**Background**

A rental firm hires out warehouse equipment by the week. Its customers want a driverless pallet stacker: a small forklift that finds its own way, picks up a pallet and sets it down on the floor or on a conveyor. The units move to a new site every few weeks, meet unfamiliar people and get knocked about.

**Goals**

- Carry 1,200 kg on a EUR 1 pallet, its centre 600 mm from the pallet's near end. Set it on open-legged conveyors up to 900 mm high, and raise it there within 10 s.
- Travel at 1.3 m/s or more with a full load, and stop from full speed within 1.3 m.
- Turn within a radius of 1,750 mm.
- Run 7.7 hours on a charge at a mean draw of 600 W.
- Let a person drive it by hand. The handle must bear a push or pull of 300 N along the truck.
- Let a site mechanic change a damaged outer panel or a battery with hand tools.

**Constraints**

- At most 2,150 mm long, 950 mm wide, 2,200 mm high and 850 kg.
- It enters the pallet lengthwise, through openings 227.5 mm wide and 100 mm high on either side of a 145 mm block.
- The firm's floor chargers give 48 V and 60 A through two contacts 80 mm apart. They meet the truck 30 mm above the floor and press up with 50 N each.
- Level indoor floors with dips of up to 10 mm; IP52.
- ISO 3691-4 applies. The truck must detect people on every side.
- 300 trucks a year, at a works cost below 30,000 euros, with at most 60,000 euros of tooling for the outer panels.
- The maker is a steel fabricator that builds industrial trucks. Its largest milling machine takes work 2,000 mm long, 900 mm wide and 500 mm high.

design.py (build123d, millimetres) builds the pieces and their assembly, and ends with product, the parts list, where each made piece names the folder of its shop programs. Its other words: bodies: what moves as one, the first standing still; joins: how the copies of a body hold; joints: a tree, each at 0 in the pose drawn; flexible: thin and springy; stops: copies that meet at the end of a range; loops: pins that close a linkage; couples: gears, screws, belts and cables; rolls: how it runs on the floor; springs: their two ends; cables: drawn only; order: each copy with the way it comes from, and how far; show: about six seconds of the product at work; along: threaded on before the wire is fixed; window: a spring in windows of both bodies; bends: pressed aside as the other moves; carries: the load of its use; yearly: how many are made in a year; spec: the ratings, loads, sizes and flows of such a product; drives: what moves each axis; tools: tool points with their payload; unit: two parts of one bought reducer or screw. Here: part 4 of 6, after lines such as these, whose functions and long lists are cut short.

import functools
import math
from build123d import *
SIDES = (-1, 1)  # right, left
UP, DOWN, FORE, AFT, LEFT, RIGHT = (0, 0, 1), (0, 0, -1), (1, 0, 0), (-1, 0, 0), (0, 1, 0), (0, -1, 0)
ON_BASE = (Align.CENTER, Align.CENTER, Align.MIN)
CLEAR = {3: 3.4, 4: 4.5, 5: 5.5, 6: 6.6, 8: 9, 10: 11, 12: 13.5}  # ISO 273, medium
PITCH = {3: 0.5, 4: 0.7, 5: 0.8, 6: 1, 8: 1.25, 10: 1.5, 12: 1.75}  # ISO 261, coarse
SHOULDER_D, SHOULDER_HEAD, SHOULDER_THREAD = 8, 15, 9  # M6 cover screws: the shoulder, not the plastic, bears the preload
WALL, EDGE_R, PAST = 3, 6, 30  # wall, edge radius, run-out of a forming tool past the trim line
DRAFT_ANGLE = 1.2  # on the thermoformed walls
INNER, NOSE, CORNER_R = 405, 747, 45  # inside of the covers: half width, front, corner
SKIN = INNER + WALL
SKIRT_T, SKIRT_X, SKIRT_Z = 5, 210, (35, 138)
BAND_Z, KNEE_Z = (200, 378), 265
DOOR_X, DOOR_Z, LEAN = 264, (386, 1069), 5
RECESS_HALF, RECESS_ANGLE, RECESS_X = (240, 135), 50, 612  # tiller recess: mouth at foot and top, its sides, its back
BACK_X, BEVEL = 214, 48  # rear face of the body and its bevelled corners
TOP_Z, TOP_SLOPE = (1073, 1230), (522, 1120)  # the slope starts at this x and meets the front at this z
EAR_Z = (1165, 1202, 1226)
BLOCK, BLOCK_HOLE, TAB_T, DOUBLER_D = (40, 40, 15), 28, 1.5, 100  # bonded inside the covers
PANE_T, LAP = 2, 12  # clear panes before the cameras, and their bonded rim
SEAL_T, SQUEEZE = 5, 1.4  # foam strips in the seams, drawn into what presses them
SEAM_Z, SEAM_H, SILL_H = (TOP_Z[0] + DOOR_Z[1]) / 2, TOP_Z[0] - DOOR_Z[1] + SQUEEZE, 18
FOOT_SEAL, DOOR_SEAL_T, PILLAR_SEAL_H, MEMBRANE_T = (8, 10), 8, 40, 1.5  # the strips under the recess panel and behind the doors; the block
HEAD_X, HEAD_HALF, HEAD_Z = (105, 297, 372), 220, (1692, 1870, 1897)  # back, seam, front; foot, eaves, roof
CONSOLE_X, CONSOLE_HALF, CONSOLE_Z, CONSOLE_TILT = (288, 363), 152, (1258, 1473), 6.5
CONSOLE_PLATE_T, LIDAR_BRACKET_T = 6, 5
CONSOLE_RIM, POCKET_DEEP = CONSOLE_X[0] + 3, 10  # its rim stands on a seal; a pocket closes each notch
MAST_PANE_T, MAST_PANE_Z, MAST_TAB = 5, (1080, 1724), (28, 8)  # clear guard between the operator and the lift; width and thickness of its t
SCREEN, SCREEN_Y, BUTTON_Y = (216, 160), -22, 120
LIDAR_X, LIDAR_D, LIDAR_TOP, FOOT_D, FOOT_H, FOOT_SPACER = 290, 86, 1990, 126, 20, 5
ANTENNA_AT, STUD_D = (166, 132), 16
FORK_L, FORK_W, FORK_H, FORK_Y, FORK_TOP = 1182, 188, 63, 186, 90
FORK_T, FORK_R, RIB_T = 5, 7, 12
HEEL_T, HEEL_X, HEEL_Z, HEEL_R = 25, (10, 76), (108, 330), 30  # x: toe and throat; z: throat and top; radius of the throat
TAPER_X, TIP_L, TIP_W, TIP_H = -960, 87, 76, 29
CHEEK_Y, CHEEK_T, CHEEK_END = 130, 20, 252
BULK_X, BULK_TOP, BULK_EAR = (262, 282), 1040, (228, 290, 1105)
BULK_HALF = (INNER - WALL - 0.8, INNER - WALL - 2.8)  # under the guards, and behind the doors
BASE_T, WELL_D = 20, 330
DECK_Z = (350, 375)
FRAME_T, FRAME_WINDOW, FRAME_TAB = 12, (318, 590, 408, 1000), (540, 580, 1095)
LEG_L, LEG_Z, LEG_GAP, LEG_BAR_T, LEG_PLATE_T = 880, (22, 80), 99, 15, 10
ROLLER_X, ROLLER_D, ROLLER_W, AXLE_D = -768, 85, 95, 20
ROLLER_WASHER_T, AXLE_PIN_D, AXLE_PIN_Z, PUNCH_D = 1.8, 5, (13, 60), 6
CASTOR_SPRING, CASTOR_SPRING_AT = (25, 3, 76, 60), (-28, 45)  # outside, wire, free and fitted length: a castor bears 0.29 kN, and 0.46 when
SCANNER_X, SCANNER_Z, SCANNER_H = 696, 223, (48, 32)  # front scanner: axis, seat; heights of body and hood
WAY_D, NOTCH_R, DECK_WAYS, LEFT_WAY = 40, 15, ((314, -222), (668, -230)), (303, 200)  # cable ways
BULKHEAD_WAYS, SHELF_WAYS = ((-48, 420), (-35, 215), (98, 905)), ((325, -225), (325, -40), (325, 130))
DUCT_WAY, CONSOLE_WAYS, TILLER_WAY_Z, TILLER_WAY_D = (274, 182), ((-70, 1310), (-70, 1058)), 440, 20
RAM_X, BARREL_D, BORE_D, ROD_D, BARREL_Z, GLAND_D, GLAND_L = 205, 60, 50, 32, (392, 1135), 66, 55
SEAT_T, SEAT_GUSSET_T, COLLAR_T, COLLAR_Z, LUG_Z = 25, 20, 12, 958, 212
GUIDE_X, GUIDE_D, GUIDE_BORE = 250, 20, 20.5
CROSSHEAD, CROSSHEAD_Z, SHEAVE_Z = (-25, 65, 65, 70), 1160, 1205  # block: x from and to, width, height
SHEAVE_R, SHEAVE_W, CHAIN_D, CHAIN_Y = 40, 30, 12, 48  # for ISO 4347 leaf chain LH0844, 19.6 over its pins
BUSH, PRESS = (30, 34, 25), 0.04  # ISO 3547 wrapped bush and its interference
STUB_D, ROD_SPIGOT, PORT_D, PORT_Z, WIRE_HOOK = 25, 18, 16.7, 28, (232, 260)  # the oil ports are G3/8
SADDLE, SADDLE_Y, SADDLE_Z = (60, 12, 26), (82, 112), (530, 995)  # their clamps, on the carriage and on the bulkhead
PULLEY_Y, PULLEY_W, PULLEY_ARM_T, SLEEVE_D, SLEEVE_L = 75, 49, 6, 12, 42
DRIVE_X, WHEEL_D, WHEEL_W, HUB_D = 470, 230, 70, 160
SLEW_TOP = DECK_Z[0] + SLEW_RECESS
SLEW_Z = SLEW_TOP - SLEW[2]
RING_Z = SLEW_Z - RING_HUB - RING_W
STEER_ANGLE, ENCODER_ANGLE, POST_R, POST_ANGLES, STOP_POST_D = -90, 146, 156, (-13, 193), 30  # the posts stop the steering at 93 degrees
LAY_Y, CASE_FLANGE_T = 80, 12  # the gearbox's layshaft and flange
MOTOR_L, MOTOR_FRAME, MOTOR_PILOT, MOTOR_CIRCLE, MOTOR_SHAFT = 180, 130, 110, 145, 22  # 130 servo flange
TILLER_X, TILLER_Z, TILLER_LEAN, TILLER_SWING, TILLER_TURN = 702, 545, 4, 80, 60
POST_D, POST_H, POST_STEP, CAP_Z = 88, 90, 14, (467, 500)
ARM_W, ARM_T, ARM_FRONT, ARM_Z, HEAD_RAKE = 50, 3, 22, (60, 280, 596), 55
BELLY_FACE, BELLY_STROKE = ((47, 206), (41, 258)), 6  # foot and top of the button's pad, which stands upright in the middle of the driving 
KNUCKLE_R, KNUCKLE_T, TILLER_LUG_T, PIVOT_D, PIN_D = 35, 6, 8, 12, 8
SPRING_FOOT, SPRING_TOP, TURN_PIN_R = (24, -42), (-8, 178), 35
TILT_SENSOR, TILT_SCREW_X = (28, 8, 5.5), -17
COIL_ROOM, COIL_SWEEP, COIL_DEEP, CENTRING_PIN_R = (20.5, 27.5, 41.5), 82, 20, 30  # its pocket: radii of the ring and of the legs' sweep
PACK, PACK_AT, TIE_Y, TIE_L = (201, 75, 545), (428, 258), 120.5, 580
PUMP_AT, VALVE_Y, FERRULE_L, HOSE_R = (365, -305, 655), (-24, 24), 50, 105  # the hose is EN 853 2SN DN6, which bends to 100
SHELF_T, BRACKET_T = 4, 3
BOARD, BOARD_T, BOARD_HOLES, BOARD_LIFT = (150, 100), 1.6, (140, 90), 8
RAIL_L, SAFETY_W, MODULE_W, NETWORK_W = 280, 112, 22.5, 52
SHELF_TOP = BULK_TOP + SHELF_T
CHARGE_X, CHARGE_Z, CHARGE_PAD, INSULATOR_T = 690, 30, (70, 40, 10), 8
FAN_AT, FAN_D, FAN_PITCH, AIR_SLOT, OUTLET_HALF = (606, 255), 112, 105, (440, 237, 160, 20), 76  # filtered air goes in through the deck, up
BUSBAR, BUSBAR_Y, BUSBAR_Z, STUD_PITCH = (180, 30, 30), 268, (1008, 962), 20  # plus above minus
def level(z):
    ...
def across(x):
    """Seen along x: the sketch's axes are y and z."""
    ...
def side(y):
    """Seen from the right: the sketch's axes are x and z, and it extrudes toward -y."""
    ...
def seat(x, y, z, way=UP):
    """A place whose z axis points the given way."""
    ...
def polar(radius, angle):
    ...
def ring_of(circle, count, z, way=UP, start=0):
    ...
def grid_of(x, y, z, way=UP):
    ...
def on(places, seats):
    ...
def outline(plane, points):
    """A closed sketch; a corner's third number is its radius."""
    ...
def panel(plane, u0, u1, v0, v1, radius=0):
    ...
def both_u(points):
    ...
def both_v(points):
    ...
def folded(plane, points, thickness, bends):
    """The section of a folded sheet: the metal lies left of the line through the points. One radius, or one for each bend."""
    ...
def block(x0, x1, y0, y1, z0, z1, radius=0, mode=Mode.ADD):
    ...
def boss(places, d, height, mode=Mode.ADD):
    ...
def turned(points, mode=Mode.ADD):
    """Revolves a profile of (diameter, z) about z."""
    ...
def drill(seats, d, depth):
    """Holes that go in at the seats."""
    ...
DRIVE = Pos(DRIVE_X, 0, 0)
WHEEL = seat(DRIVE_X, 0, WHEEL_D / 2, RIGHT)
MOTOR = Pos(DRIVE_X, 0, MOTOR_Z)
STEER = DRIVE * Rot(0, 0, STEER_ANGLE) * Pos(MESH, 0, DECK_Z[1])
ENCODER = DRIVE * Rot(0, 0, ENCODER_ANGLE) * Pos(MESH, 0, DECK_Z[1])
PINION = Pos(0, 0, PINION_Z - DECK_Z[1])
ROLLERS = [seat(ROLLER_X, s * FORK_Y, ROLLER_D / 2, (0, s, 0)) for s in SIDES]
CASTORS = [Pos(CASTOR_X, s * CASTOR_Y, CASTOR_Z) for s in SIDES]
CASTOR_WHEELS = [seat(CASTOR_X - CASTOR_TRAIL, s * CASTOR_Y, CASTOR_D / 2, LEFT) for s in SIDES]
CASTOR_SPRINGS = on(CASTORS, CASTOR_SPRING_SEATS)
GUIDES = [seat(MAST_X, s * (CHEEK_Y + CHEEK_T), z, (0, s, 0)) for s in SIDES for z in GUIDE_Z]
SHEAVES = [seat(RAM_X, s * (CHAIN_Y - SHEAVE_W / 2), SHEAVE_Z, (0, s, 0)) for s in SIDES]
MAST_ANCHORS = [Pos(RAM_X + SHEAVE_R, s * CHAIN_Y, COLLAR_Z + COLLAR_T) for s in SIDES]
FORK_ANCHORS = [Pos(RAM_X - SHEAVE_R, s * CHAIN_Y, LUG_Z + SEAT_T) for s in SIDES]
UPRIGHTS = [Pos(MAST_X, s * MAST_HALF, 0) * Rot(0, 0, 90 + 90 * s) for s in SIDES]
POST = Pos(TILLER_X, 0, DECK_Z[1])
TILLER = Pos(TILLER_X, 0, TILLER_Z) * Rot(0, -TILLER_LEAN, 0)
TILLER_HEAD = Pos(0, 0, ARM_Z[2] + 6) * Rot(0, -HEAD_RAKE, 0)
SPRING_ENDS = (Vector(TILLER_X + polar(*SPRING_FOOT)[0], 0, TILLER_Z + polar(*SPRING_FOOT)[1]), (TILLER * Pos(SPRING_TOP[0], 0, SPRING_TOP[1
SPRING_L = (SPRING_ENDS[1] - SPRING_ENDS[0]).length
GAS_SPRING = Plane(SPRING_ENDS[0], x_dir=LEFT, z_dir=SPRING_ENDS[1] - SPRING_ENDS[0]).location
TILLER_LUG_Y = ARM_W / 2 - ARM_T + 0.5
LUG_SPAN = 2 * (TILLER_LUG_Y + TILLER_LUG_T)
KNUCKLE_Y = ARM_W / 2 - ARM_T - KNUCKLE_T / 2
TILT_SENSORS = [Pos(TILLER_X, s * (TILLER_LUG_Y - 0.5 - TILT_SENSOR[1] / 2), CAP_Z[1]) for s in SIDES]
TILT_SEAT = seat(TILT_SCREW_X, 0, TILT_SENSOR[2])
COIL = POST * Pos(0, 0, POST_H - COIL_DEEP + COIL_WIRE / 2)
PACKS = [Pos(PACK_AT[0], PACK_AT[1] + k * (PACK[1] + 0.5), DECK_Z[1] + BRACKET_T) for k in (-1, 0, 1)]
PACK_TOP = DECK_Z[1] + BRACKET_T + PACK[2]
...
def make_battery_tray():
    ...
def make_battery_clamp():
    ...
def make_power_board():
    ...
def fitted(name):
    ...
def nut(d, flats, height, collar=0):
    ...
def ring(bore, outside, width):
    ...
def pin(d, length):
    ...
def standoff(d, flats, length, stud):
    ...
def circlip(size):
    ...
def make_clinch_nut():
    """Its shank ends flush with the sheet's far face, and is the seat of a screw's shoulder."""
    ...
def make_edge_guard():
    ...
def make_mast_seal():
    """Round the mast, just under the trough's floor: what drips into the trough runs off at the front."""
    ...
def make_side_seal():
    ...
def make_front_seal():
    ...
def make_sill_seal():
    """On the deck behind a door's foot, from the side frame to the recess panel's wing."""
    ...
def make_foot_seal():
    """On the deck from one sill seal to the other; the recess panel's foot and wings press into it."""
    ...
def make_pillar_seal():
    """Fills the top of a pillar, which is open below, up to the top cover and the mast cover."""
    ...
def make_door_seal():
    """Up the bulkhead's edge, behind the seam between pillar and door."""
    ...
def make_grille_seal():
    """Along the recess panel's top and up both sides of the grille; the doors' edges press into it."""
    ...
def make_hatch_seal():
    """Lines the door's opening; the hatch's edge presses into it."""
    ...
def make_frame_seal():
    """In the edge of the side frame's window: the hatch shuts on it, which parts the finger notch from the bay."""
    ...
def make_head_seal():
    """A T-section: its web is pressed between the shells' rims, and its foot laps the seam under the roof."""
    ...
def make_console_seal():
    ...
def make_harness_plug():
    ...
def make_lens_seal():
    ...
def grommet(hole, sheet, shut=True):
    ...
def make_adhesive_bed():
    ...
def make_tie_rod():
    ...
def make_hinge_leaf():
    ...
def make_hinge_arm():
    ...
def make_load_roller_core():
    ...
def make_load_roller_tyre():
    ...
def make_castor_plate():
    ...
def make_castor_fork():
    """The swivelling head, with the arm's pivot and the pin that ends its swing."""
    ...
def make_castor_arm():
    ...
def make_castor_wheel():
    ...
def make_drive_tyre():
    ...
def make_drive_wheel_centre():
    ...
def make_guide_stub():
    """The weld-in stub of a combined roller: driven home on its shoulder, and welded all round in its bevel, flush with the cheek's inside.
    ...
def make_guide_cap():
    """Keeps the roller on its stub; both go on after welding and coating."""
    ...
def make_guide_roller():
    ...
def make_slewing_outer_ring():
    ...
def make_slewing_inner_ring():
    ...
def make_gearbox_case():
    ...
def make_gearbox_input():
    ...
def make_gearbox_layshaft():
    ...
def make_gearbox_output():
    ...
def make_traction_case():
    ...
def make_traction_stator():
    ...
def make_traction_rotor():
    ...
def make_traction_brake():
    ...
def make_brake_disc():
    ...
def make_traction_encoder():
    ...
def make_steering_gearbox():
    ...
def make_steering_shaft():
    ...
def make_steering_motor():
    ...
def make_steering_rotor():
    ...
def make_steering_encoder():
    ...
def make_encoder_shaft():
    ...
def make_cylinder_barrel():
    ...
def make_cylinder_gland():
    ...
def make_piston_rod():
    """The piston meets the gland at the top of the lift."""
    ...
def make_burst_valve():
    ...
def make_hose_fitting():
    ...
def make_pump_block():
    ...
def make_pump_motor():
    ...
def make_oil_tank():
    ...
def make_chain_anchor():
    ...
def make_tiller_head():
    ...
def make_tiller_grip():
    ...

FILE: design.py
def make_belly_button():
    """Covers the head's end and wraps on to the operator's side, where his body presses it across the head."""
    (x0, z0), (x1, z1), back = *BELLY_FACE, 29 + BELLY_STROKE
    with BuildPart() as button:
        extrude(outline(side(0), [(-44, 236), (back, 236), (back, z0), (x0, z0, 6), (x1, z1, 16), (-10, 280, 40), (-48, 278, 6)]), 46, both=True)
        fillet([e for e in button.edges() if abs(e.center().Y) > 45 and (e.center().Z > 237 or e.center().X > back + 0.1)], 4)
    return button.part


def make_thumb_switch():
    head = make_tiller_head().moved(TILLER_HEAD.inverse())
    with BuildPart() as thumb:
        extrude(outline(side(84), [(-28, 220, 3), (0, 213, 10), (28, 220, 3), (24, 234, 3), (-24, 234, 3)]), 48)
        add(head, mode=Mode.SUBTRACT)
    return thumb.part


def spring_eye(z):
    boss(seat(-5, 0, z, FORE), 16, 10)
    drill(seat(5, 0, z, FORE), PIN_D + 0.1, 10)


def make_gas_spring_barrel():
    with BuildPart() as barrel:
        turned([(10.1, -127), (22, -127), (22, -26), (9, -24), (9, -5), (0, -5), (0, -30), (19, -30), (19, -104), (10.1, -104)])
        spring_eye(0)
    return barrel.part

def make_gas_spring_rod():
    end = round(SPRING_L) - 97
    with BuildPart() as rod:
        turned([(0, 5), (9, 5), (9, 24), (10, 24), (10, end), (18.9, end), (18.9, end + 8), (0, end + 8)])
        spring_eye(0)
    return rod.part


# Bought: sensors, signals and controls

def make_scanner_body():
    with BuildPart() as body:
        extrude(outline(level(0), both_v([(-46, 51, 6), (48, 51, 40)])), SCANNER_H[0])
        drill(SENSOR_SEATS, 5, BRACKET_T + 11)
    return body.part


def make_scanner_window():
    with BuildPart() as hood:
        turned([(0, SCANNER_H[0]), (72, SCANNER_H[0]), (86, sum(SCANNER_H) - 6), (86, sum(SCANNER_H), 3), (0, sum(SCANNER_H))])
    return hood.part


def make_depth_camera():
    with BuildPart() as camera:
        extrude(panel(across(0), -47, 47, 0, 25, 7), 12, both=True)
        drill([seat(12, y, 12.5, FORE) for y in (-32, -12, 18, 33)], 10, 1)
        drill(SENSOR_SEATS, 5, BRACKET_T + 11)
    return camera.part


def make_lidar_base():
    with BuildPart() as base:
        boss(Pos(), LIDAR_D, 30)
        drill(ring_of(LIDAR_D, 24, 30), 5, 22)
        drill(on(Pos(0, 0, -12), LIDAR_SEATS), 4, 10)
    return base.part


def make_lidar_window():
    with BuildPart() as window:
        boss(Pos(0, 0, 30), LIDAR_D - 12, 29)
    return window.part


def make_lidar_cap():
    top = LIDAR_TOP - HEAD_Z[2] - FOOT_H
    with BuildPart() as cap:
        turned([(0, 59), (LIDAR_D, 59), (LIDAR_D, top - 3), (LIDAR_D - 8, top), (0, top)])
        drill(ring_of(LIDAR_D, 24, top), 5, 10)
    return cap.part


def stud_mounted(profile, stud=16):
    """A round unit that stands on a cover and is held by one nut on its hollow stud; a recess squeezes its sealing washer by a fifth."""
    with BuildPart() as unit:
        turned([(0, -stud), (STUD_D, -stud), (STUD_D, 1.6), (22, 1.6), (22, 0), *profile])
    return unit.part


def make_antenna():
    return stud_mounted([(70, 0), (70, 14), (92, 20), (92, 28, 3), (70, 38, 10), (0, 38)])


def make_blue_spot():
    return stud_mounted([(84, 0), (84, 16, 2), (74, 16), (72, 12), (40, 17), (0, 18)])


def make_speaker():
    return stud_mounted([(88, 0), (88, 10, 2), (80, 10), (78, 7), (30, 7), (24, 10), (0, 10)])


def make_push_button():
    return stud_mounted([(24, 0), (24, 5), (19, 6), (19, 9, 1), (0, 9)], 24)


def make_key_switch():
    barrel = stud_mounted([(26, 0), (26, 8), (18, 12), (0, 12)], 24)
    with BuildPart() as switch:
        add(barrel)
        extrude(panel(across(0), -10, 10, 11, 34, 6), 1.2, both=True)
    return switch.part


def make_screen():
    width, height = SCREEN
    with BuildPart() as screen:
        block(-width / 2, width / 2, -height / 2, height / 2, 0, 3, 6)
        block(9 - width / 2, width / 2 - 9, 9 - height / 2, height / 2 - 9, -24, 0, 8)
        block(10 - width / 2, width / 2 - 10, 10 - height / 2, height / 2 - 10, 2.5, 3, mode=Mode.SUBTRACT)
    return screen.part


def make_stop_button_body():
    with BuildPart() as body:
        turned([(0, -16), (22, -16), (22, 0), (34, 0), (29.5, 11), (0, 11)])
    return body.part


def make_stop_button_head():
    with BuildPart() as head:
        turned([(0, 11), (20, 11), (22, 20), (32, 21), (32, 35, 5), (0, 35)])
    return head.part


def make_stop_button_contacts():
    with BuildPart() as contacts:
        block(-15, 15, -15, 15, -22, -12.5, 2)
        drill(seat(0, 0, 0), 22, 16)
        block(-10, 10, -19, 19, -50, -22)
    return contacts.part


def barrel_sensor(proud, length):
    """An M12 x 1 sensor whose face stands proud of the plate that it is screwed into."""
    with BuildPart() as sensor:
        turned([(0, proud - length), (9, proud - length), (12, proud - length + 3), (12, proud - 0.5), (11, proud), (0, proud)])
    return sensor.part


def make_tilt_sensor():
    length, width, height = TILT_SENSOR
    with BuildPart() as sensor:
        block(width / 2 - length, width / 2, -width / 2, width / 2, 0, height, 1)
        drill(TILT_SEAT, 3.2, height)
    return sensor.part


def make_wire_encoder():
    with BuildPart() as encoder:
        block(-45, 45, -28, 28, 0, FLANGE_T, 4)
        block(-30, 30, -28, 28, FLANGE_T, 55, 8)
        drill(WIRE_SEATS, CLEAR[4], FLANGE_T)
    return encoder.part


def make_lamp_module():
    with BuildPart() as module:
        extrude(folded(level(0), lamp_line(LED_R, -11.5), 2, LED_R), 17, both=True)
    return module.part


def make_light_band():
    with BuildPart() as strip:
        block(-8, 0, -120, 120, 0, 10)
    return strip.part


# Bought: electrics

def boxed_unit(name):
    """A finned case on a flange. Its sockets are on its face if it hangs, and on its back if it stands."""
    width, height, depth = UNITS[name][:3]
    with BuildPart() as unit:
        block(-width / 2, width / 2, -height / 2 - FLANGE_W, height / 2 + FLANGE_W, 0, FLANGE_T, 4)
        block(-width / 2, width / 2, -height / 2, height / 2, FLANGE_T, depth - 6, 4)
        if height > 90:
            with Locations((0, 0, depth - 3)):
                with GridLocations(10, 0, int(width // 10) - 1, 1):
                    Box(2.5, height - 50, 6)
        if name in SHELF_UNITS:
            block(-width / 2 - 4, -width / 2, 6 - height / 2, height / 2 - 6, FLANGE_T + 1, depth - 8)
        else:
            for s in SIDES:
                block(6 - width / 2, width / 2 - 6, s * (height / 2 - 11) - 8, s * (height / 2 - 11) + 8, depth - 6, depth, 2)
        drill(grid_of(0, height + FLANGE_W, FLANGE_T), CLEAR[4], FLANGE_T)
    return unit.part


def make_battery():
    length, width, height = PACK
    with BuildPart() as pack:
        block(-length / 2, length / 2, -width / 2, width / 2, 0, height, 6)
        chamfer(pack.edges().group_by(Axis.Z)[0], 3)
        block(48, 88, -16, 16, height, height + 14, 3)  # keyed power and CAN socket
        block(-92, -44, -24, 24, height - 22, height, 6, Mode.SUBTRACT)
        block(-74, -62, -24, 24, height - 8, height)  # handle
    return pack.part


def make_main_switch():
    with BuildPart() as switch:
        block(-50, 50, -28, 28, 0, FLANGE_T, 4)
        block(-35, 35, -28, 28, FLANGE_T, 135, 6)
        boss(seat(0, -28, 95, RIGHT), 50, 10)
        block(-24, 24, -54, -38, 89, 101, 3)
        drill(SWITCH_SEATS, CLEAR[4], FLANGE_T)
    return switch.part


def make_busbar():
    length, width, height = BUSBAR
    with BuildPart() as bar:
        block(-length / 2 - FLANGE_W, length / 2 + FLANGE_W, -width / 2, width / 2, 0, FLANGE_T, 4)
        extrude(outline(across(0), both_u([(width / 2, 0), (width / 2, height, 4)])), length / 2, both=True)  # the cover over its studs
        drill(BUSBAR_SEATS, CLEAR[4], FLANGE_T)
    return bar.part


def make_filter_fan():
    cassette = FAN_SEATS[0].position.Z
    with BuildPart() as fan:  # the mat and the blades aren't drawn
        block(-60, 60, -60, 60, 0, cassette, 6)
        boss(Pos(), FAN_D + 6, cassette + 38)
        drill(seat(0, 0, cassette + 38), FAN_D, cassette + 38)
        boss(Pos(0, 0, cassette + 4), 50, 34)
        for d in (64, 80, 96):
            turned([(d - 2, cassette + 36), (d + 2, cassette + 36), (d + 2, cassette + 38), (d - 2, cassette + 38)])
        with Locations([Pos(0, 0, cassette + 36) * Rot(0, 0, 45 * s) for s in SIDES]):
            Box(FAN_D + 2, 4, 2, align=ON_BASE)
        drill(FAN_SEATS, CLEAR[4], cassette)
    return fan.part


def make_outlet_grille():
    with BuildPart() as grille:
        block(RECESS_X - 12, RECESS_X - 1, -OUTLET_HALF, OUTLET_HALF, SHELF_TOP, DOOR_Z[1])
        with Locations([Pos(RECESS_X - 6, s * OUTLET_HALF / 2, SHELF_TOP + z) * Rot(0, 15, 0) for s in SIDES for z in (6, 12.5, 19)]):
            Box(20, OUTLET_HALF - 4, 5, mode=Mode.SUBTRACT)
    return grille.part


def make_cable_lug():
    with BuildPart() as lug:
        block(-8, 16, -8, 8, 0, 3, 5)
        boss(Pos(14, 0), 11, 26)
        drill(seat(0, 0, 3), 8.4, 3)
    return lug.part


def make_din_rail():
    with BuildPart() as rail:  # EN 60715, 35 x 7.5
        extrude(outline(across(0), both_u([(13.5, 0), (13.5, 6.5), (17.5, 6.5), (17.5, 7.5), (12.5, 7.5), (12.5, 1)])), RAIL_L / 2, both=True)
        drill(RAIL_SEATS, CLEAR[4], 1)
    return rail.part


def rail_unit(width, depth):
    with BuildPart() as unit:
        extrude(outline(across(0), both_u([(17.5, 7.5), (17.5, 6.5), (16.8, 6.5), (17.8, 3), (46, 3), (46, depth - 20), (30, depth - 20), (30, depth)])), width / 2, both=True)
    return unit.part


def placed(part, places):
    return [place * part for place in places]


SHOULDERED = "low-head shoulder screw"
SCREWS = {
    "Castor screw": ("ISO7380", 10, 25, on(CASTORS, CASTOR_SEATS)),
    "Deck screw": ("ISO4762", 10, 35, on(DECK_LUGS, DECK_LUG_SEATS) + DECK_EDGE_SCREWS),
    "Slewing ring screw": ("ISO4762", 8, 45, on(DRIVE, SLEW_SEATS)),
    "Ring gear screw": ("ISO4762", 8, 30, on(DRIVE * Pos(0, 0, RING_Z), RING_SEATS)),
    "Gearbox screw": ("ISO4762", 10, 35, on(DRIVE * Pos(0, 0, RING_Z), CASE_SEATS)),
    "Wheel bolt": ("ISO4762", 10, 25, on(WHEEL, WHEEL_SEATS)),
    "Adapter screw": ("ISO4762", 8, 30, on(DRIVE * Pos(0, 0, SLEW_TOP), ADAPTER_SEATS)),
    "Motor screw": ("ISO4762", 8, 25, on(MOTOR, MOTOR_SEATS) + on(STEER, STEER_SEATS)),
    "Pinion screw": ("ISO4762", 6, 16, [STEER * PINION * seat(0, 0, -2, DOWN)]),
    "Encoder set screw": ("ISO4026", 5, 10, [ENCODER * seat(14, 0, -49, FORE)]),
    "Crosshead set screw": ("ISO4026", 8, 10, [seat(RAM_X - d / 2 - 10, 0, z, AFT) for d, z in ((STUB_D - 0.1, CROSSHEAD_Z + ROD_SPIGOT / 2), (BUSH[0] - 0.04, SHEAVE_Z))]),
    "Pulley arm screw": ("ISO4762", 6, 16, on(Pos(RAM_X, 0, CROSSHEAD_Z), PULLEY_ARM_SEATS)),
    "Pulley screw": ("ISO4762", 6, 50, [PULLEY * Pos(0, 0, SLEEVE_L + 1.6)]),
    "Saddle screw": ("ISO4762", 5, 40, on(SADDLES, [Pos(0, 0, SADDLE[2])])),
    "Nip guard screw": ("ISO7380", 6, 12, NIP_GUARD_SCREWS),
    "Lift stop screw": ("ISO4762", 10, 12, on(UPRIGHTS, [LIFT_STOP_SEAT])),
    "Cylinder set screw": ("ISO4026", 8, 20, [CYLINDER_SCREW]),
    "Guide rod screw": ("ISO4762", 8, 25, [GUIDE_SCREW]),
    "Mast top screw": ("ISO4762", 8, 25, on(UPRIGHTS, MAST_SEATS)),
    "Wire hook screw": ("ISO4762", 6, 60, [seat(WIRE_HOOK[0], 46 - CHEEK_Y, WIRE_HOOK[1], LEFT)]),
    "Pump screw": ("ISO4762", 10, 35, PUMP_SCREWS),
    "Tiller post screw": ("ISO4762", 6, 35, on(POST, POST_SEATS)),
    "Tiller head screw": ("ISO7380", 6, 12, on(TILLER, TILLER_HEAD_SEATS)),
    "Tilt sensor screw": ("ISO4762", 3, 12, on(TILT_SENSORS, [TILT_SEAT])),
    "Scanner screw": ("ISO7380", 5, 10, on(SCANNERS[:2], SENSOR_SEATS)),
    "Leg scanner screw": ("ISO7380", 5, 16, LEG_SCANNER_SCREWS),
    "Camera screw": ("ISO7380", 5, 10, CAMERA_SCREWS),
    "Ledge screw": ("ISO7380", 6, 12, on(LEDGES, LEDGE_SEATS)),
    "Hanger screw": ("ISO7380", 6, 12, HANGER_SCREWS + CHARGE_SCREWS),
    "Stirrup screw": ("ISO7380", 6, 12, on(SIDE_CAMERAS, STIRRUP_SEATS)),
    "Pad screw": (SHOULDERED, 6, INSULATOR_T + SHOULDER_THREAD, on(CHARGE_PADS, PAD_SEATS)),
    "Insulator screw": (SHOULDERED, 6, INSULATOR_T + SHOULDER_THREAD, on(Pos(CHARGE_X, 0, CHARGE_Z + CHARGE_PAD[2]), INSULATOR_SEATS)),
    "Lug screw": ("ISO4762", 8, 12, on(CABLE_LUGS, [Pos(0, 0, 3)])),
    "Tray screw": ("ISO4762", 6, 16, TRAY_SCREWS),
    "Tray unit screw": ("ISO4762", 4, 8, unit_screws(TRAY_UNITS)),
    "Shelf unit screw": ("ISO4762", 4, 8, unit_screws(SHELF_UNITS)),
    "Chassis unit screw": ("ISO4762", 4, 8, on(ENCODER, ENCODER_SEATS) + on(MAIN_SWITCH, SWITCH_SEATS) + on(WIRE_ENCODER, WIRE_SEATS) + on(BUSBARS, BUSBAR_SEATS)),
    "Fan screw": ("ISO4762", 4, 30, on(FAN, FAN_SEATS)),
    "Rail screw": ("ISO4762", 4, 6, on(RAIL, RAIL_SEATS)),
    "Board screw": ("ISO4762", 3, 6, on(POWER_BOARD, BOARD_SEATS)),
    "Shelf screw": ("ISO7380", 6, 12, SHELF_SCREWS + PANEL_SCREWS[2:]),
    "Recess panel screw": ("ISO7380", 6, 12, PANEL_SCREWS[:2]),
    "Lamp screw": ("ISO4762", 4, 6, LAMP_SCREWS),
    "Lidar bracket screw": ("ISO7380", 6, 12, LIDAR_BRACKET_SCREWS),
    "Lidar screw": ("ISO4762", 4, 16, on(LIDAR, LIDAR_SEATS)),
    "Lidar foot screw": ("ISO7380", 5, 20, on(LIDAR, FOOT_SEATS)),
    "Console plate screw": ("ISO7380", 6, 16, CONSOLE_PLATE_SCREWS),
    "Console screw": ("ISO7380", 6, 16, CONSOLE_SCREWS),
    "Mast pane screw": (SHOULDERED, 6, MAST_PANE_T + SHOULDER_THREAD, MAST_PANE_SCREWS),
    "Guard screw": (SHOULDERED, 6, WALL + SHOULDER_THREAD, GUARD_SCREWS),
    "Skirt screw": (SHOULDERED, 6, WALL + SHOULDER_THREAD, SKIRT_SCREWS),
    "Band screw": ("ISO4762", 6, 35, BAND_SCREWS),
    "Pillar screw": (SHOULDERED, 6, WALL + SHOULDER_THREAD, PILLAR_SCREWS),
    "Mast cover screw": ("ISO7380", 5, 10, DUCT_SCREWS),
    "Door screw": (SHOULDERED, 6, WALL + SHOULDER_THREAD, DOOR_SCREWS),
    "Top cover screw": (SHOULDERED, 6, WALL + SHOULDER_THREAD, TOP_SCREWS),
    "Head screw": (SHOULDERED, 6, WALL + TAB_T + SHOULDER_THREAD, HEAD_SCREWS),
    "Shield screw": (SHOULDERED, 6, WALL + SHOULDER_THREAD, SHIELD_SCREWS),
}


def in_legs(offset, x=0, z=0):
    """Places either side of each fork's centre line, or on it."""
    return [Pos(x, s * FORK_Y + k * offset, z) for s in SIDES for k in (SIDES if offset else (0,))]


def either_side(y, x=0, z=0):
    return [Pos(x, s * y, z) for s in SIDES]


def both_hands(z):
    """A flat piece of the left side, turned over for the right."""
    return [Pos(0, 0, z) * Rot(turn, 0, 0) for turn in (180, 0)]


ROLLER_BEARINGS = on(ROLLERS, [Pos(0, 0, -ROLLER_W / 2), Pos(0, 0, ROLLER_W / 2 - 14)])
MOTOR_BEARINGS = on(MOTOR, [Pos(0, 0, 3), Pos(0, 0, MOTOR_L - 20)])
STUD_UNITS = [*ANTENNAS, BLUE_SPOT, SPEAKER, *BUTTONS, KEY_SWITCH]
LIGHT_BANDS = [*[Pos(DRIVE_X, s * INNER, BAND_Z[0] + 2) * Rot(0, 0, 90 * s) for s in SIDES], *either_side(225, NOSE, BAND_Z[0] + 2)]

if __name__ == "__main__":
    assembly = Compound(children=[
        make_bulkhead(),  # Bulkhead-1
        make_base_plate(),  # Base plate-1
        make_scanner_plate(),  # Scanner plate-1
        make_cylinder_seat(),  # Cylinder seat-1
        make_seat_gusset(),  # Seat gusset-1
        make_cylinder_collar(),  # Cylinder collar-1
        make_deck(),  # Deck-1
        make_skirt(),  # Skirt-1
        *placed(make_side_frame(), either_side(INNER - FRAME_T / 2)),  # Side frame
        *placed(make_deck_lug(), DECK_LUGS),  # Deck lug
        *placed(make_leg_bar(), in_legs((LEG_GAP + LEG_BAR_T) / 2)),  # Leg bar
        *placed(make_leg_plate(), in_legs(0, z=LEG_Z[0]) + in_legs(0, z=LEG_Z[1] - LEG_PLATE_T)),  # Leg plate
        *placed(make_leg_gusset(), either_side(FORK_Y + (LEG_GAP + LEG_BAR_T) / 2)),  # Leg gusset
        *placed(make_upright(), UPRIGHTS),  # Upright
        *placed(make_stop_post(), [DRIVE * Pos(*polar(POST_R, a), DECK_Z[0]) for a in POST_ANGLES]),  # Stop post
        *placed(make_guard_post(), GUARD_POSTS),  # Guard post
        make_mast_top(),  # Mast top-1
        *placed(make_head_cheek(), either_side(HEAD_CHEEK_Y - 4)),  # Head cheek
        *placed(make_mast_tab(), MAST_TABS),  # Mast tab
        make_lidar_bracket(),  # Lidar bracket-1
        Pos(GUIDE_X, 0, COLLAR_Z + COLLAR_T) * make_guide_rod(),  # Guide rod-1
        *placed(make_roller_axle(), ROLLERS),  # Roller axle
        *placed(make_load_roller_core(), ROLLERS),  # Load roller core
        *placed(make_load_roller_tyre(), ROLLERS),  # Load roller tyre
        *placed(ring(20, 28.6, 14), ROLLER_BEARINGS),  # Roller bearing inner ring
        *placed(ring(28.7, 47, 14), ROLLER_BEARINGS),  # Roller bearing outer ring
        *placed(ring(20.1, 28, ROLLER_WASHER_T), on(ROLLERS, [Pos(0, 0, 0.1 - LEG_GAP / 2), Pos(0, 0, ROLLER_W / 2 + 0.1)])),  # Roller washer
        *placed(pin(AXLE_PIN_D, 45), [Pos(ROLLER_X, s * (FORK_Y + (LEG_GAP + LEG_BAR_T) / 2), 13.5) for s in SIDES]),  # Axle pin
        *placed(make_castor_plate(), CASTORS),  # Castor plate
        *placed(make_castor_shim(), CASTORS),  # Castor shim
        *placed(make_castor_fork(), CASTORS),  # Castor fork
        *placed(make_castor_arm(), CASTORS),  # Castor arm
        *placed(ring(CASTOR_SPRING[0] - 2 * CASTOR_SPRING[1], CASTOR_SPRING[0], CASTOR_SPRING[3]), CASTOR_SPRINGS),  # Castor spring
        *placed(make_castor_wheel(), CASTOR_WHEELS),  # Castor wheel
        make_carriage_plate(),  # Carriage plate-1
        *placed(make_carriage_cheek(), either_side(CHEEK_Y + CHEEK_T / 2)),  # Carriage cheek
        *placed(make_chain_lug(), FORK_ANCHORS),  # Chain lug
        *placed(make_fork(), in_legs(0)),  # Fork
        *placed(make_fork_heel(), in_legs(FORK_W / 2 - FORK_T - FORK_R - HEEL_T / 2)),  # Fork heel
        *placed(make_fork_rib(), in_legs(FORK_W / 2 - FORK_T - FORK_R - RIB_T / 2)),  # Fork rib
        *placed(make_fork_nose(), in_legs(0, TIP_L - FORK_L, FORK_TOP)),  # Fork nose
        make_pallet_stop(),  # Pallet stop-1
        *placed(make_sensor_ledge(), LEDGES),  # Sensor ledge
        *placed(make_guide_stub(), GUIDES),  # Guide stub
        *placed(make_guide_roller(), GUIDES),  # Guide roller
        *placed(make_guide_cap(), GUIDES),  # Guide cap
        Pos(RAM_X, 0, BARREL_Z[0]) * make_cylinder_barrel(),  # Cylinder barrel-1
        Pos(RAM_X, 0, BARREL_Z[1] - GLAND_L) * make_cylinder_gland(),  # Cylinder gland-1
        Pos(RAM_X, 0, CROSSHEAD_Z) * make_piston_rod(),  # Piston rod-1
        BURST_VALVE * make_burst_valve(),  # Burst valve-1
        Pos(RAM_X, 0, CROSSHEAD_Z) * make_crosshead(),  # Crosshead-1
        seat(RAM_X, 0, SHEAVE_Z, LEFT) * make_sheave_axle(),  # Sheave axle-1
        *placed(make_sheave(), SHEAVES),  # Sheave
        Pos(RAM_X, 0, CROSSHEAD_Z) * make_pulley_arm(),  # Pulley arm-1
        PULLEY * Pos(0, 0, 0.5) * make_conduit_pulley(),  # Conduit pulley-1
        PULLEY * ring(6.4, SLEEVE_D, SLEEVE_L),  # Pulley sleeve-1
        PULLEY * Pos(0, 0, SLEEVE_L) * ring(6.4, 18, 1.6),  # Pulley washer-1
        *placed(make_conduit_saddle(), SADDLES),  # Conduit saddle
        *placed(ring(BUSH[0], BUSH[1] + PRESS, SHEAVE_W), SHEAVES),  # Sheave bush
        Pos(GUIDE_X, 0, CROSSHEAD_Z + CROSSHEAD[3] - 30) * ring(GUIDE_D + 0.1, GUIDE_D + 3 + PRESS, 30),  # Guide bush-1
        *placed(circlip(BUSH[0]), [*on(SHEAVES, [Pos(0, 0, SHEAVE_W + 0.35)]), POST * Pos(0, 0, POST_STEP - 1.75)]),  # Circlip
        *placed(make_chain_anchor(), MAST_ANCHORS + FORK_ANCHORS),  # Chain anchor
        *placed(nut(12, 18, 6), MAST_ANCHORS + FORK_ANCHORS),  # Anchor lock nut
        *placed(nut(12, 18, 10.8, 3.6), on(MAST_ANCHORS, [seat(0, 0, -COLLAR_T, DOWN)]) + on(FORK_ANCHORS, [seat(0, 0, -SEAT_T, DOWN)])),  # Anchor nut
        Pos(*PUMP_AT) * make_pump_block(),  # Pump block-1
        Pos(*PUMP_AT) * make_pump_motor(),  # Pump motor-1
        Pos(*PUMP_AT) * make_oil_tank(),  # Oil tank-1
        HOSE_END * make_hose_fitting(),  # Hose fitting-1
        DRIVE * Pos(0, 0, SLEW_Z) * make_slewing_outer_ring(),  # Slewing outer ring-1
        DRIVE * Pos(0, 0, SLEW_Z) * make_slewing_inner_ring(),  # Slewing inner ring-1
        DRIVE * Pos(0, 0, RING_Z) * make_ring_gear(),  # Ring gear-1
        DRIVE * Pos(0, 0, SLEW_TOP) * make_motor_adapter(),  # Motor adapter-1
        DRIVE * make_gearbox_case(),  # Gearbox case-1
        DRIVE * make_gearbox_input(),  # Gearbox input-1
        DRIVE * Pos(0, LAY_Y, 0) * make_gearbox_layshaft(),  # Gearbox layshaft-1
        WHEEL * make_gearbox_output(),  # Gearbox output-1
        WHEEL * make_drive_wheel_centre(),  # Drive wheel centre-1
        WHEEL * make_drive_tyre(),  # Drive tyre-1
        MOTOR * make_traction_case(),  # Traction motor case-1
        MOTOR * make_traction_stator(),  # Traction stator-1
        MOTOR * make_traction_rotor(),  # Traction rotor-1
        *placed(ring(25.05, 52, 15), MOTOR_BEARINGS),  # Traction motor bearing

        MOTOR * Pos(0, 0, MOTOR_L) * make_traction_brake(),  # Traction brake-1
        MOTOR * Pos(0, 0, MOTOR_L) * make_brake_disc(),  # Brake disc-1
        MOTOR * Pos(0, 0, MOTOR_L + 48) * make_traction_encoder(),  # Traction encoder-1
        STEER * make_steering_gearbox(),  # Steering gearbox-1
        STEER * Rot(0, 0, 180) * make_steering_shaft(),  # Steering shaft-1
        STEER * make_steering_motor(),  # Steering motor-1
        STEER * make_steering_rotor(),  # Steering rotor-1
        STEER * PINION * Rot(0, 0, 180) * make_steering_pinion(),  # Steering pinion-1
        STEER * PINION * Pos(0, 0, -2) * ring(6.6, 28, 2),  # Pinion washer-1
        ENCODER * make_steering_encoder(),  # Steering encoder-1
        ENCODER * make_encoder_shaft(),  # Encoder shaft-1
        ENCODER * Pos(0, 0, -73) * make_encoder_pinion(),  # Encoder pinion-1
        NIP_GUARDS[0] * make_drive_nip_guard(),  # Drive nip guard-1
        NIP_GUARDS[1] * make_encoder_nip_guard(),  # Encoder nip guard-1
        POST * make_tiller_post(),  # Tiller post-1
        POST * make_tiller_spindle(),  # Tiller spindle-1
        *placed(make_tiller_lug(), either_side(TILLER_LUG_Y + TILLER_LUG_T / 2, TILLER_X, TILLER_Z)),  # Tiller lug
        TILLER * Pos(0, -KNUCKLE_Y) * make_tiller_knuckle(),  # Tiller knuckle-1
        TILLER * Pos(0, KNUCKLE_Y) * make_parking_knuckle(),  # Parking knuckle-1
        *placed(make_tilt_sensor(), TILT_SENSORS),  # Tilt sensor
        COIL * make_centring_spring(),  # Centring spring-1
        POST * Pos(CENTRING_PIN_R, 0, POST_H - COIL_DEEP + 0.5) * pin(PIN_D + 0.015, 45),  # Centring pin-1
        TILLER * make_tiller_arm(),  # Tiller arm-1
        *placed(ring(BUSH[0], BUSH[1] + PRESS, BUSH[2]), on(POST, [Pos(0, 0, POST_STEP), Pos(0, 0, POST_H - BUSH[2])])),  # Tiller bush
        POST * Pos(0, 0, POST_H) * ring(30.2, 47, 2),  # Thrust washer-1
        Pos(TILLER_X - TURN_PIN_R, 0, CAP_Z[0] - 7.5) * pin(PIN_D + 0.015, 32),  # Swivel stop pin-1
        seat(TILLER_X, 0, TILLER_Z, LEFT) * clipped_pin(PIVOT_D, LUG_SPAN, 3),  # Tiller pivot pin-1
        seat(*SPRING_ENDS[0], LEFT) * clipped_pin(PIN_D, LUG_SPAN, 3),  # Tiller stop pin-1
        seat(*SPRING_ENDS[1], LEFT) * clipped_pin(PIN_D, ARM_W, 3),  # Gas spring pin-1
        *placed(circlip(PIVOT_D), flanks(LUG_SPAN / 2 + 0.35, [(TILLER_X, TILLER_Z)])),  # Pivot circlip
        *placed(circlip(PIN_D), [s for p, span in zip(SPRING_ENDS, (LUG_SPAN, ARM_W)) for s in flanks(span / 2 + 0.35, [(p.X, p.Z)])]),  # Pin circlip
        *placed(ring(8.2, 12, 10), [seat(p.X, s * 5.4, p.Z, (0, s, 0)) for p in SPRING_ENDS for s in SIDES]),  # Spacer sleeve
        GAS_SPRING * Pos(0, 0, SPRING_L) * make_gas_spring_barrel(),  # Gas spring barrel-1
        GAS_SPRING * make_gas_spring_rod(),  # Gas spring rod-1
        TILLER * make_tiller_head(),  # Tiller head-1
        *placed(make_tiller_grip(), on(TILLER * TILLER_HEAD, [Rot(0, 0, 0), Rot(0, 0, 180)])),  # Tiller grip
        TILLER * TILLER_HEAD * make_belly_button(),  # Belly button-1
        *placed(make_thumb_switch(), on(TILLER * TILLER_HEAD, [Rot(0, 0, 0), Rot(0, 0, 180)])),  # Thumb switch
        make_electronics_tray(),  # Electronics tray-1
        make_shelf(),  # Shelf-1
        make_recess_panel(),  # Recess panel-1
        make_console_plate(),  # Console plate-1
        Pos(SCANNER_X, 0, DECK_Z[0]) * make_scanner_hanger(),  # Scanner hanger-1
        Pos(CHARGE_X, 0, SKIRT_Z[1] - BASE_T) * make_charging_hanger(),  # Charging hanger-1
        Pos(CHARGE_X, 0, CHARGE_Z + CHARGE_PAD[2]) * make_insulator(),  # Insulator-1
        *placed(make_charging_pad(), CHARGE_PADS),  # Charging pad
        *placed(make_cable_lug(), CABLE_LUGS),  # Cable lug
        *placed(make_camera_stirrup(), SIDE_CAMERAS),  # Camera stirrup
        Pos(*PACK_AT, DECK_Z[1]) * make_battery_tray(),  # Battery tray-1
        Pos(*PACK_AT, PACK_TOP) * make_battery_clamp(),  # Battery clamp-1
        *placed(make_tie_rod(), on(TIE_RODS, [Pos(0, 0, 14)])),  # Tie rod
        *placed(nut(8, 13, 6.8), TIE_RODS),  # Tie rod nut
        *placed(ring(8.2, 15, PACK[2]), on(TIE_RODS, [Pos(0, 0, -PACK[2] - BRACKET_T)])),  # Tie rod sleeve
        *placed(make_battery(), PACKS),  # Battery
        POWER_BOARD * make_power_board(),  # Power board-1
        *placed(standoff(3, 5.5, BOARD_LIFT, 5), on(POWER_BOARD, grid_of(*BOARD_HOLES, -BOARD_LIFT))),  # Board standoff
        *placed(boxed_unit("Traction drive"), UNITS["Traction drive"][3:]),  # Traction drive
        *placed(boxed_unit("Steering drive"), UNITS["Steering drive"][3:]),  # Steering drive
        *placed(boxed_unit("Pump controller"), UNITS["Pump controller"][3:]),  # Pump controller
        *placed(boxed_unit("Main fuse"), UNITS["Main fuse"][3:]),  # Main fuse
        *placed(boxed_unit("Branch fuse"), UNITS["Branch fuse"][3:]),  # Branch fuse
        *placed(boxed_unit("Precharge relay"), UNITS["Precharge relay"][3:]),  # Precharge relay
        *placed(make_busbar(), BUSBARS),  # Busbar
        *placed(boxed_unit("Contactor"), UNITS["Contactor"][3:]),  # Contactor
        *placed(boxed_unit("Converter 24 V"), UNITS["Converter 24 V"][3:]),  # Converter 24 V
        *placed(boxed_unit("Converter 12 V"), UNITS["Converter 12 V"][3:]),  # Converter 12 V
        *placed(boxed_unit("Navigation computer"), UNITS["Navigation computer"][3:]),  # Navigation computer
        *placed(boxed_unit("Vision computer"), UNITS["Vision computer"][3:]),  # Vision computer
        *placed(boxed_unit("Wireless router"), UNITS["Wireless router"][3:]),  # Wireless router
        *placed(boxed_unit("Buzzer"), UNITS["Buzzer"][3:]),  # Buzzer
        RAIL * make_din_rail(),  # DIN rail-1
        SAFETY * rail_unit(SAFETY_W, 100),  # Safety controller-1
        *placed(rail_unit(MODULE_W, 100), SAFE_OUTPUTS),  # Safe output module
        SAFE_MOTION * rail_unit(MODULE_W, 100),  # Safe motion module-1
        NETWORK * rail_unit(NETWORK_W, 85),  # Ethernet switch-1
        MAIN_SWITCH * make_main_switch(),  # Main switch-1
        WIRE_ENCODER * make_wire_encoder(),  # Wire encoder-1
        *placed(barrel_sensor(8, 45), LIMIT_SWITCHES),  # Limit switch
        PALLET_SENSOR * barrel_sensor(48, 70),  # Pallet sensor-1
        *placed(nut(12, 17, 4), SENSOR_NUTS),  # Sensor nut
        seat(WIRE_HOOK[0], -CHEEK_Y, WIRE_HOOK[1], LEFT) * nut(6, 10, 5.2),  # Wire hook nut-1
        POST * barrel_sensor(0.5, 45),  # Tiller angle sensor-1
        POST * Pos(0, 0, 1.5) * pin(6, 2.5),  # Tiller magnet-1
        *placed(make_scanner_body(), SCANNERS),  # Safety scanner
        *placed(make_scanner_window(), SCANNERS),  # Scanner window
        *placed(make_depth_camera(), CAMERAS),  # Depth camera
        *placed(ring(5.3, 8, FOOT_SPACER), on(LIDAR * Pos(0, 0, -8 - FOOT_SPACER), FOOT_SEATS)),  # Lidar spacer
        LIDAR * make_lidar_foot(),  # Lidar foot-1
        LIDAR * Pos(0, 0, FOOT_H) * make_lidar_base(),  # Lidar base-1
        LIDAR * Pos(0, 0, FOOT_H) * make_lidar_window(),  # Lidar window-1
        LIDAR * Pos(0, 0, FOOT_H) * make_lidar_cap(),  # Lidar cap-1
        *placed(make_antenna(), ANTENNAS),  # Antenna
        BLUE_SPOT * make_blue_spot(),  # Blue spot-1
        SPEAKER * make_speaker(),  # Speaker-1
        *placed(make_push_button(), BUTTONS),  # Push button
        KEY_SWITCH * make_key_switch(),  # Key switch-1
        *placed(ring(STUD_D, 20, 2), STUD_UNITS),  # Sealing washer
        *placed(ring(STUD_D, 22, 2), on(STUD_UNITS, [seat(0, 0, -WALL, DOWN)])),  # Backing washer
        *placed(nut(STUD_D, 19, 4), on(STUD_UNITS, [seat(0, 0, -WALL - 1.8, DOWN)])),  # Panel nut
        CONSOLE * Pos(SCREEN_Y, 0) * make_screen(),  # Screen-1
        *placed(make_stop_button_body(), STOP_BUTTONS),  # Emergency stop button
        *placed(make_stop_button_head(), STOP_BUTTONS),  # Emergency stop head
        *placed(ring(22, 29, 6), on(STOP_BUTTONS, [seat(0, 0, -2 * WALL, DOWN)])),  # Emergency stop nut
        *placed(make_stop_button_contacts(), STOP_BUTTONS),  # Emergency stop contacts
        *placed(make_lamp_housing(), LAMPS),  # Lamp housing
        *placed(make_lens(), LAMPS),  # Lens
        *placed(make_lamp_module(), LAMPS),  # Signal lamp
        *placed(make_light_band(), LIGHT_BANDS),  # Light band
        make_band(),  # Band-1
        make_left_door(),  # Left door-1
        make_right_door(),  # Right door-1
        make_hatch(),  # Hatch-1
        make_left_guard(),  # Left guard-1
        make_right_guard(),  # Right guard-1
        make_left_pillar(),  # Left pillar-1
        make_right_pillar(),  # Right pillar-1
        make_top_cover(),  # Top cover-1
        make_head_back(),  # Head back-1
        make_head_front(),  # Head front-1
        make_shield(),  # Shield-1
        make_console(),  # Console-1
        *placed(make_console_pocket(), either_side(CONSOLE_HALF - POCKET_DEEP - WALL / 2)),  # Console pocket
        make_mast_pane(),  # Mast pane-1
        Pos(BACK_X, SKIN, EAR_Z[0]) * make_left_ear(),  # Left ear-1
        Pos(BACK_X, -SKIN, EAR_Z[0]) * make_right_ear(),  # Right ear-1
        make_left_mast_cover(),  # Left mast cover-1
        make_right_mast_cover(),  # Right mast cover-1
        *placed(make_cover_block(), BAND_BLOCKS),  # Cover block
        *placed(make_console_block(), CONSOLE_BLOCKS),  # Console block
        *placed(standoff(6, 10, 45, 10), STANDOFFS),  # Cover standoff
        *placed(make_head_tab(), either_side(HEAD_CHEEK_Y + TAB_T / 2)),  # Head tab
        HATCH_HINGE * make_hinge_leaf(),  # Hinge leaf-1
        HATCH_HINGE * make_hinge_arm(),  # Hinge arm-1
        *placed(make_button_doubler(), on(STOP_BUTTONS, [Pos(0, 0, -2 * WALL)])),  # Button doubler
        *placed(make_front_pane(), FRONT_PANES),  # Front pane
        *placed(make_side_pane(), either_side(INNER - PANE_T / 2)),  # Side pane
        *placed(make_adhesive_bed(), on(CONSOLE_BLOCKS, [Pos(0, 0, BLOCK_HOLE) * Rot(0, DRAFT_ANGLE, 0)])),  # Adhesive bed
        *placed(make_clinch_nut(), CLINCH_NUTS),  # Clinch nut
        seat(RECESS_X, 0, TILLER_WAY_Z, FORE) * grommet(TILLER_WAY_D, BRACKET_T),  # Tiller grommet-1
        LIDAR * Pos(-10, 0, -FOOT_SPACER) * grommet(24, LIDAR_BRACKET_T, False),  # Lidar grommet-1
        *placed(grommet(30, CONSOLE_PLATE_T), [seat(CONSOLE_X[0], *way, FORE) for way in CONSOLE_WAYS]),  # Console grommet
        *placed(grommet(46, SHELF_T, False), [seat(*way, SHELF_TOP) for way in SHELF_WAYS]),  # Shelf grommet
        *placed(grommet(30, BULK_X[1] - BULK_X[0]), [seat(BULK_X[1], *way, FORE) for way in BULKHEAD_WAYS]),  # Bulkhead grommet
        seat(*DECK_WAYS[1], DECK_Z[1]) * grommet(40, DECK_Z[1] - DECK_Z[0]),  # Front deck grommet-1
        seat(*LEFT_WAY, DECK_Z[1]) * grommet(24, DECK_Z[1] - DECK_Z[0]),  # Left deck grommet-1
        *placed(make_edge_guard(), [Pos(*DECK_WAYS[0], z) for z in (SKIRT_Z[1] - BASE_T / 2, sum(DECK_Z) / 2)]),  # Edge guard
        make_mast_seal(),  # Mast seal-1
        *placed(make_side_seal(), both_hands(SEAM_Z)),  # Side seal
        Pos(0, 0, SEAM_Z) * make_front_seal(),  # Front seal-1
        *placed(make_sill_seal(), both_hands(DECK_Z[1] + SILL_H / 2)),  # Sill seal
        make_foot_seal(),  # Foot seal-1
        *placed(make_pillar_seal(), both_hands(TOP_Z[0] + SQUEEZE - PILLAR_SEAL_H / 2)),  # Pillar seal
        *placed(make_door_seal(), either_side(BULK_HALF[1] + DOOR_SEAL_T / 2)),  # Door seal
        make_grille_seal(),  # Grille seal-1
        make_hatch_seal(),  # Hatch seal-1
        make_frame_seal(),  # Frame seal-1
        make_head_seal(),  # Head seal-1
        make_console_seal(),  # Console seal-1
        make_harness_plug(),  # Harness plug-1
        *placed(make_lens_seal(), LAMPS),  # Lens seal
        FAN * make_filter_fan(),  # Filter fan-1
        make_outlet_grille(),  # Outlet grille-1
        *fitted("Castor screw"),  # Castor screw
        *fitted("Deck screw"),  # Deck screw
        *fitted("Slewing ring screw"),  # Slewing ring screw
        *fitted("Ring gear screw"),  # Ring gear screw
        *fitted("Gearbox screw"),  # Gearbox screw
        *fitted("Wheel bolt"),  # Wheel bolt
        *fitted("Adapter screw"),  # Adapter screw
        *fitted("Motor screw"),  # Motor screw
        *fitted("Pinion screw"),  # Pinion screw
        *fitted("Encoder set screw"),  # Encoder set screw
        *fitted("Crosshead set screw"),  # Crosshead set screw
        *fitted("Pulley arm screw"),  # Pulley arm screw
        *fitted("Pulley screw"),  # Pulley screw
        *fitted("Saddle screw"),  # Saddle screw
        *fitted("Nip guard screw"),  # Nip guard screw
        *fitted("Lift stop screw"),  # Lift stop screw
        *fitted("Cylinder set screw"),  # Cylinder set screw
        *fitted("Guide rod screw"),  # Guide rod screw
        *fitted("Mast top screw"),  # Mast top screw
        *fitted("Wire hook screw"),  # Wire hook screw
        *fitted("Pump screw"),  # Pump screw
        *fitted("Tiller post screw"),  # Tiller post screw
        *fitted("Tiller head screw"),  # Tiller head screw
        *fitted("Tilt sensor screw"),  # Tilt sensor screw
        *fitted("Scanner screw"),  # Scanner screw
        *fitted("Leg scanner screw"),  # Leg scanner screw
        *fitted("Camera screw"),  # Camera screw
        *fitted("Ledge screw"),  # Ledge screw
        *fitted("Hanger screw"),  # Hanger screw
        *fitted("Stirrup screw"),  # Stirrup screw
        *fitted("Pad screw"),  # Pad screw
        *fitted("Insulator screw"),  # Insulator screw
        *fitted("Lug screw"),  # Lug screw
        *fitted("Tray screw"),  # Tray screw
        *fitted("Tray unit screw"),  # Tray unit screw
        *fitted("Shelf unit screw"),  # Shelf unit screw
        *fitted("Chassis unit screw"),  # Chassis unit screw
        *fitted("Fan screw"),  # Fan screw
        *fitted("Rail screw"),  # Rail screw
        *fitted("Board screw"),  # Board screw
        *fitted("Shelf screw"),  # Shelf screw
        *fitted("Recess panel screw"),  # Recess panel screw
        *fitted("Lamp screw"),  # Lamp screw
        *fitted("Lidar bracket screw"),  # Lidar bracket screw
        *fitted("Lidar screw"),  # Lidar screw
        *fitted("Lidar foot screw"),  # Lidar foot screw
        *fitted("Console plate screw"),  # Console plate screw
        *fitted("Console screw"),  # Console screw
        *fitted("Mast pane screw"),  # Mast pane screw
        *fitted("Guard screw"),  # Guard screw
        *fitted("Skirt screw"),  # Skirt screw
        *fitted("Band screw"),  # Band screw
        *fitted("Pillar screw"),  # Pillar screw
        *fitted("Mast cover screw"),  # Mast cover screw
        *fitted("Door screw"),  # Door screw
        *fitted("Top cover screw"),  # Top cover screw
        *fitted("Head screw"),  # Head screw
        *fitted("Shield screw"),  # Shield screw
    ])


def made(folder, material, finish):
    return {"folder": folder, "material": material, "finish": finish}


def bought(name, finish, material, grams, threads=()):
    return {"bought": name, "finish": finish, "material": material, "grams": grams} | ({"threads": threads} if threads else {})


def spot(place, x=0, y=0, z=0):
    return [round(v, 3) for v in (place * Pos(x, y, z)).position]


def tapped(seats, d, start, end, pitch=None):
    return [{"male": False, "d": d, "pitch": pitch or PITCH[d], "from": spot(s, z=-start), "to": spot(s, z=-end)} for s in seats]


def stud(d, start, end, pitch=None):
    return [{"male": True, "d": d, "pitch": pitch or PITCH[d], "from": [0, 0, end], "to": [0, 0, start]}]


def fastener(standard, d, length):
    if standard == SHOULDERED:
        grip = length - SHOULDER_THREAD
        return bought(f"{standard} {SHOULDER_D} x {grip}, M{d} x {SHOULDER_THREAD}, head {SHOULDER_HEAD}, with nylon patch lock", "blackened steel", "steel", 5, stud(d, -length, -grip))
    return {"bought": f"{standard} M{d}x{length} with nylon patch lock"} | ({"finish": "blackened steel"} if standard == "ISO7380" else {})


def each(name, last=None, first=1):
    return [f"{name}-{k}" for k in range(first, (last or len(SCREWS[name][3])) + 1)]


def one(*names, copy=1):
    return [f"{name}-{copy}" for name in names]


def joined(how, host, *copies):
    return [[copy, host, how] for copy in copies]


def hinge(name, carrier, place, **more):
    axis = [round(b - a, 6) for a, b in zip(spot(place), spot(place, z=1))]
    return {"name": name, "type": "hinge", "on": carrier, "moves": name, "at": spot(place), "axis": axis} | more


def put(copies, way=None, travel=60, **more):
    return {"put": [copies] if isinstance(copies, str) else copies} | ({"from": list(way), "travel": travel} if way else {}) | more


def axially(copy, place, travel):
    return put(copy, [round((b - a) / 1000, 6) for a, b in zip(spot(place), spot(place, z=math.copysign(1000, travel)))], abs(travel))


def drive_in(name, last=None, first=1):
    """Steps for a set of screws: those that point the same way go in together."""
    _, _, length, seats = SCREWS[name]
    steps = {}
    for k in range(first, (last or len(seats)) + 1):
        step = axially(f"{name}-{k}", seats[k - 1], length + 2)
        steps.setdefault(tuple(round(v, 3) for v in step["from"]), step | {"put": []})["put"] += step["put"]
    return list(steps.values())


def group(name, *steps):
    return {"group": name, "steps": list(steps)}


LOAD_ROLLER = "pallet truck load roller 85 x 95, Vulkollan polyurethane on steel, seats 47 x 14, 900 kg"
CASTOR = "sprung stabiliser swivel castor, plate 134 x 110, 80 x 50 polyurethane, 300 kg, travel 14, two coil springs 25 x 3, 8 coils, free length 76, 9.7 N/mm"
GUIDE_ROLLER = "combined mast roller bearing 62.5 with adjustable axial roller and weld-in stub 30, 31 kN"
CYLINDER = "single-acting hydraulic cylinder 50/32 x 520 with piston seal, rod seal, wiper and sintered breather, 200 bar"
POWER_PACK = "hydraulic power pack 48 V 2.2 kW, gear pump 2.3 cm3, check and relief valves, 24 V seat valve in series with a pressure-compensated proportional lowering valve 0 to 7 l/min, 3 l tank"
SLEWING_RING = "four-point slewing ring bearing 115 x 240 x 28, both rings with pilots, lip seals, static 135 kN"
GEARBOX = "helical-bevel wheel drive gearbox 28:1, 350 N m, with splined input and lip seals"
DRIVE_WHEEL = "drive wheel 230 x 70, polyurethane on cast iron, 1000 kg"
TRACTION_MOTOR = "brushless servo motor 48 V 1.5 kW, 3500 rpm, with splined shaft, spring-applied brake 12 N m and two-channel encoder"
STEERING_SERVO = "servo motor 48 V 400 W, 3000 rpm, with encoder and planetary gearbox 40:1"
STEERING_ENCODER = "absolute multi-turn encoder, two channels, 24 V, shaft 10"
TILLER_SPRING = "gas spring with eyes 10/22, stroke 50, length 204, 1000 N, oil-damped to 20 mm/s over the last 18 of its extension"
TILLER_CONTROL = "tiller head with thumb switches, lift buttons and belly button, 24 V, CAN"
SCANNER = "safety laser scanner 275 degrees, 24 V 4 W"
TOP_LIDAR = "3D lidar 360 x 90 degrees, 24 V 18 W"
EMERGENCY_STOP = "emergency stop button 22 mm, 32 mm head, twist release"
TORQUE_HINGE = "concealed gooseneck torque hinge 60, 0.5 N m, with a detent when shut, opens 100 degrees"

HANDS = ((1, "right"), (2, "left"))
LIFT_ROLLERS = [(k + 1, f"{hand} {height} guide roller") for k, (hand, height) in enumerate((h, v) for _, h in HANDS for v in ("lower", "upper"))]
ON_TRAY = [copy for name, unit in TRAY_UNITS.items() for copy in each(name, len(unit) - 3)]
MOTOR_PARTS = [*one("Traction motor case", "Traction stator", "Traction brake", "Traction encoder"), *each("Traction motor bearing", 2)]
STUD_FIXING = ("Backing washer", "Panel nut")
KNUCKLES = one("Tiller knuckle", "Parking knuckle")
HEAD_PARTS = ["Tiller head-1", *each("Tiller grip", 2), *each("Thumb switch", 2)]
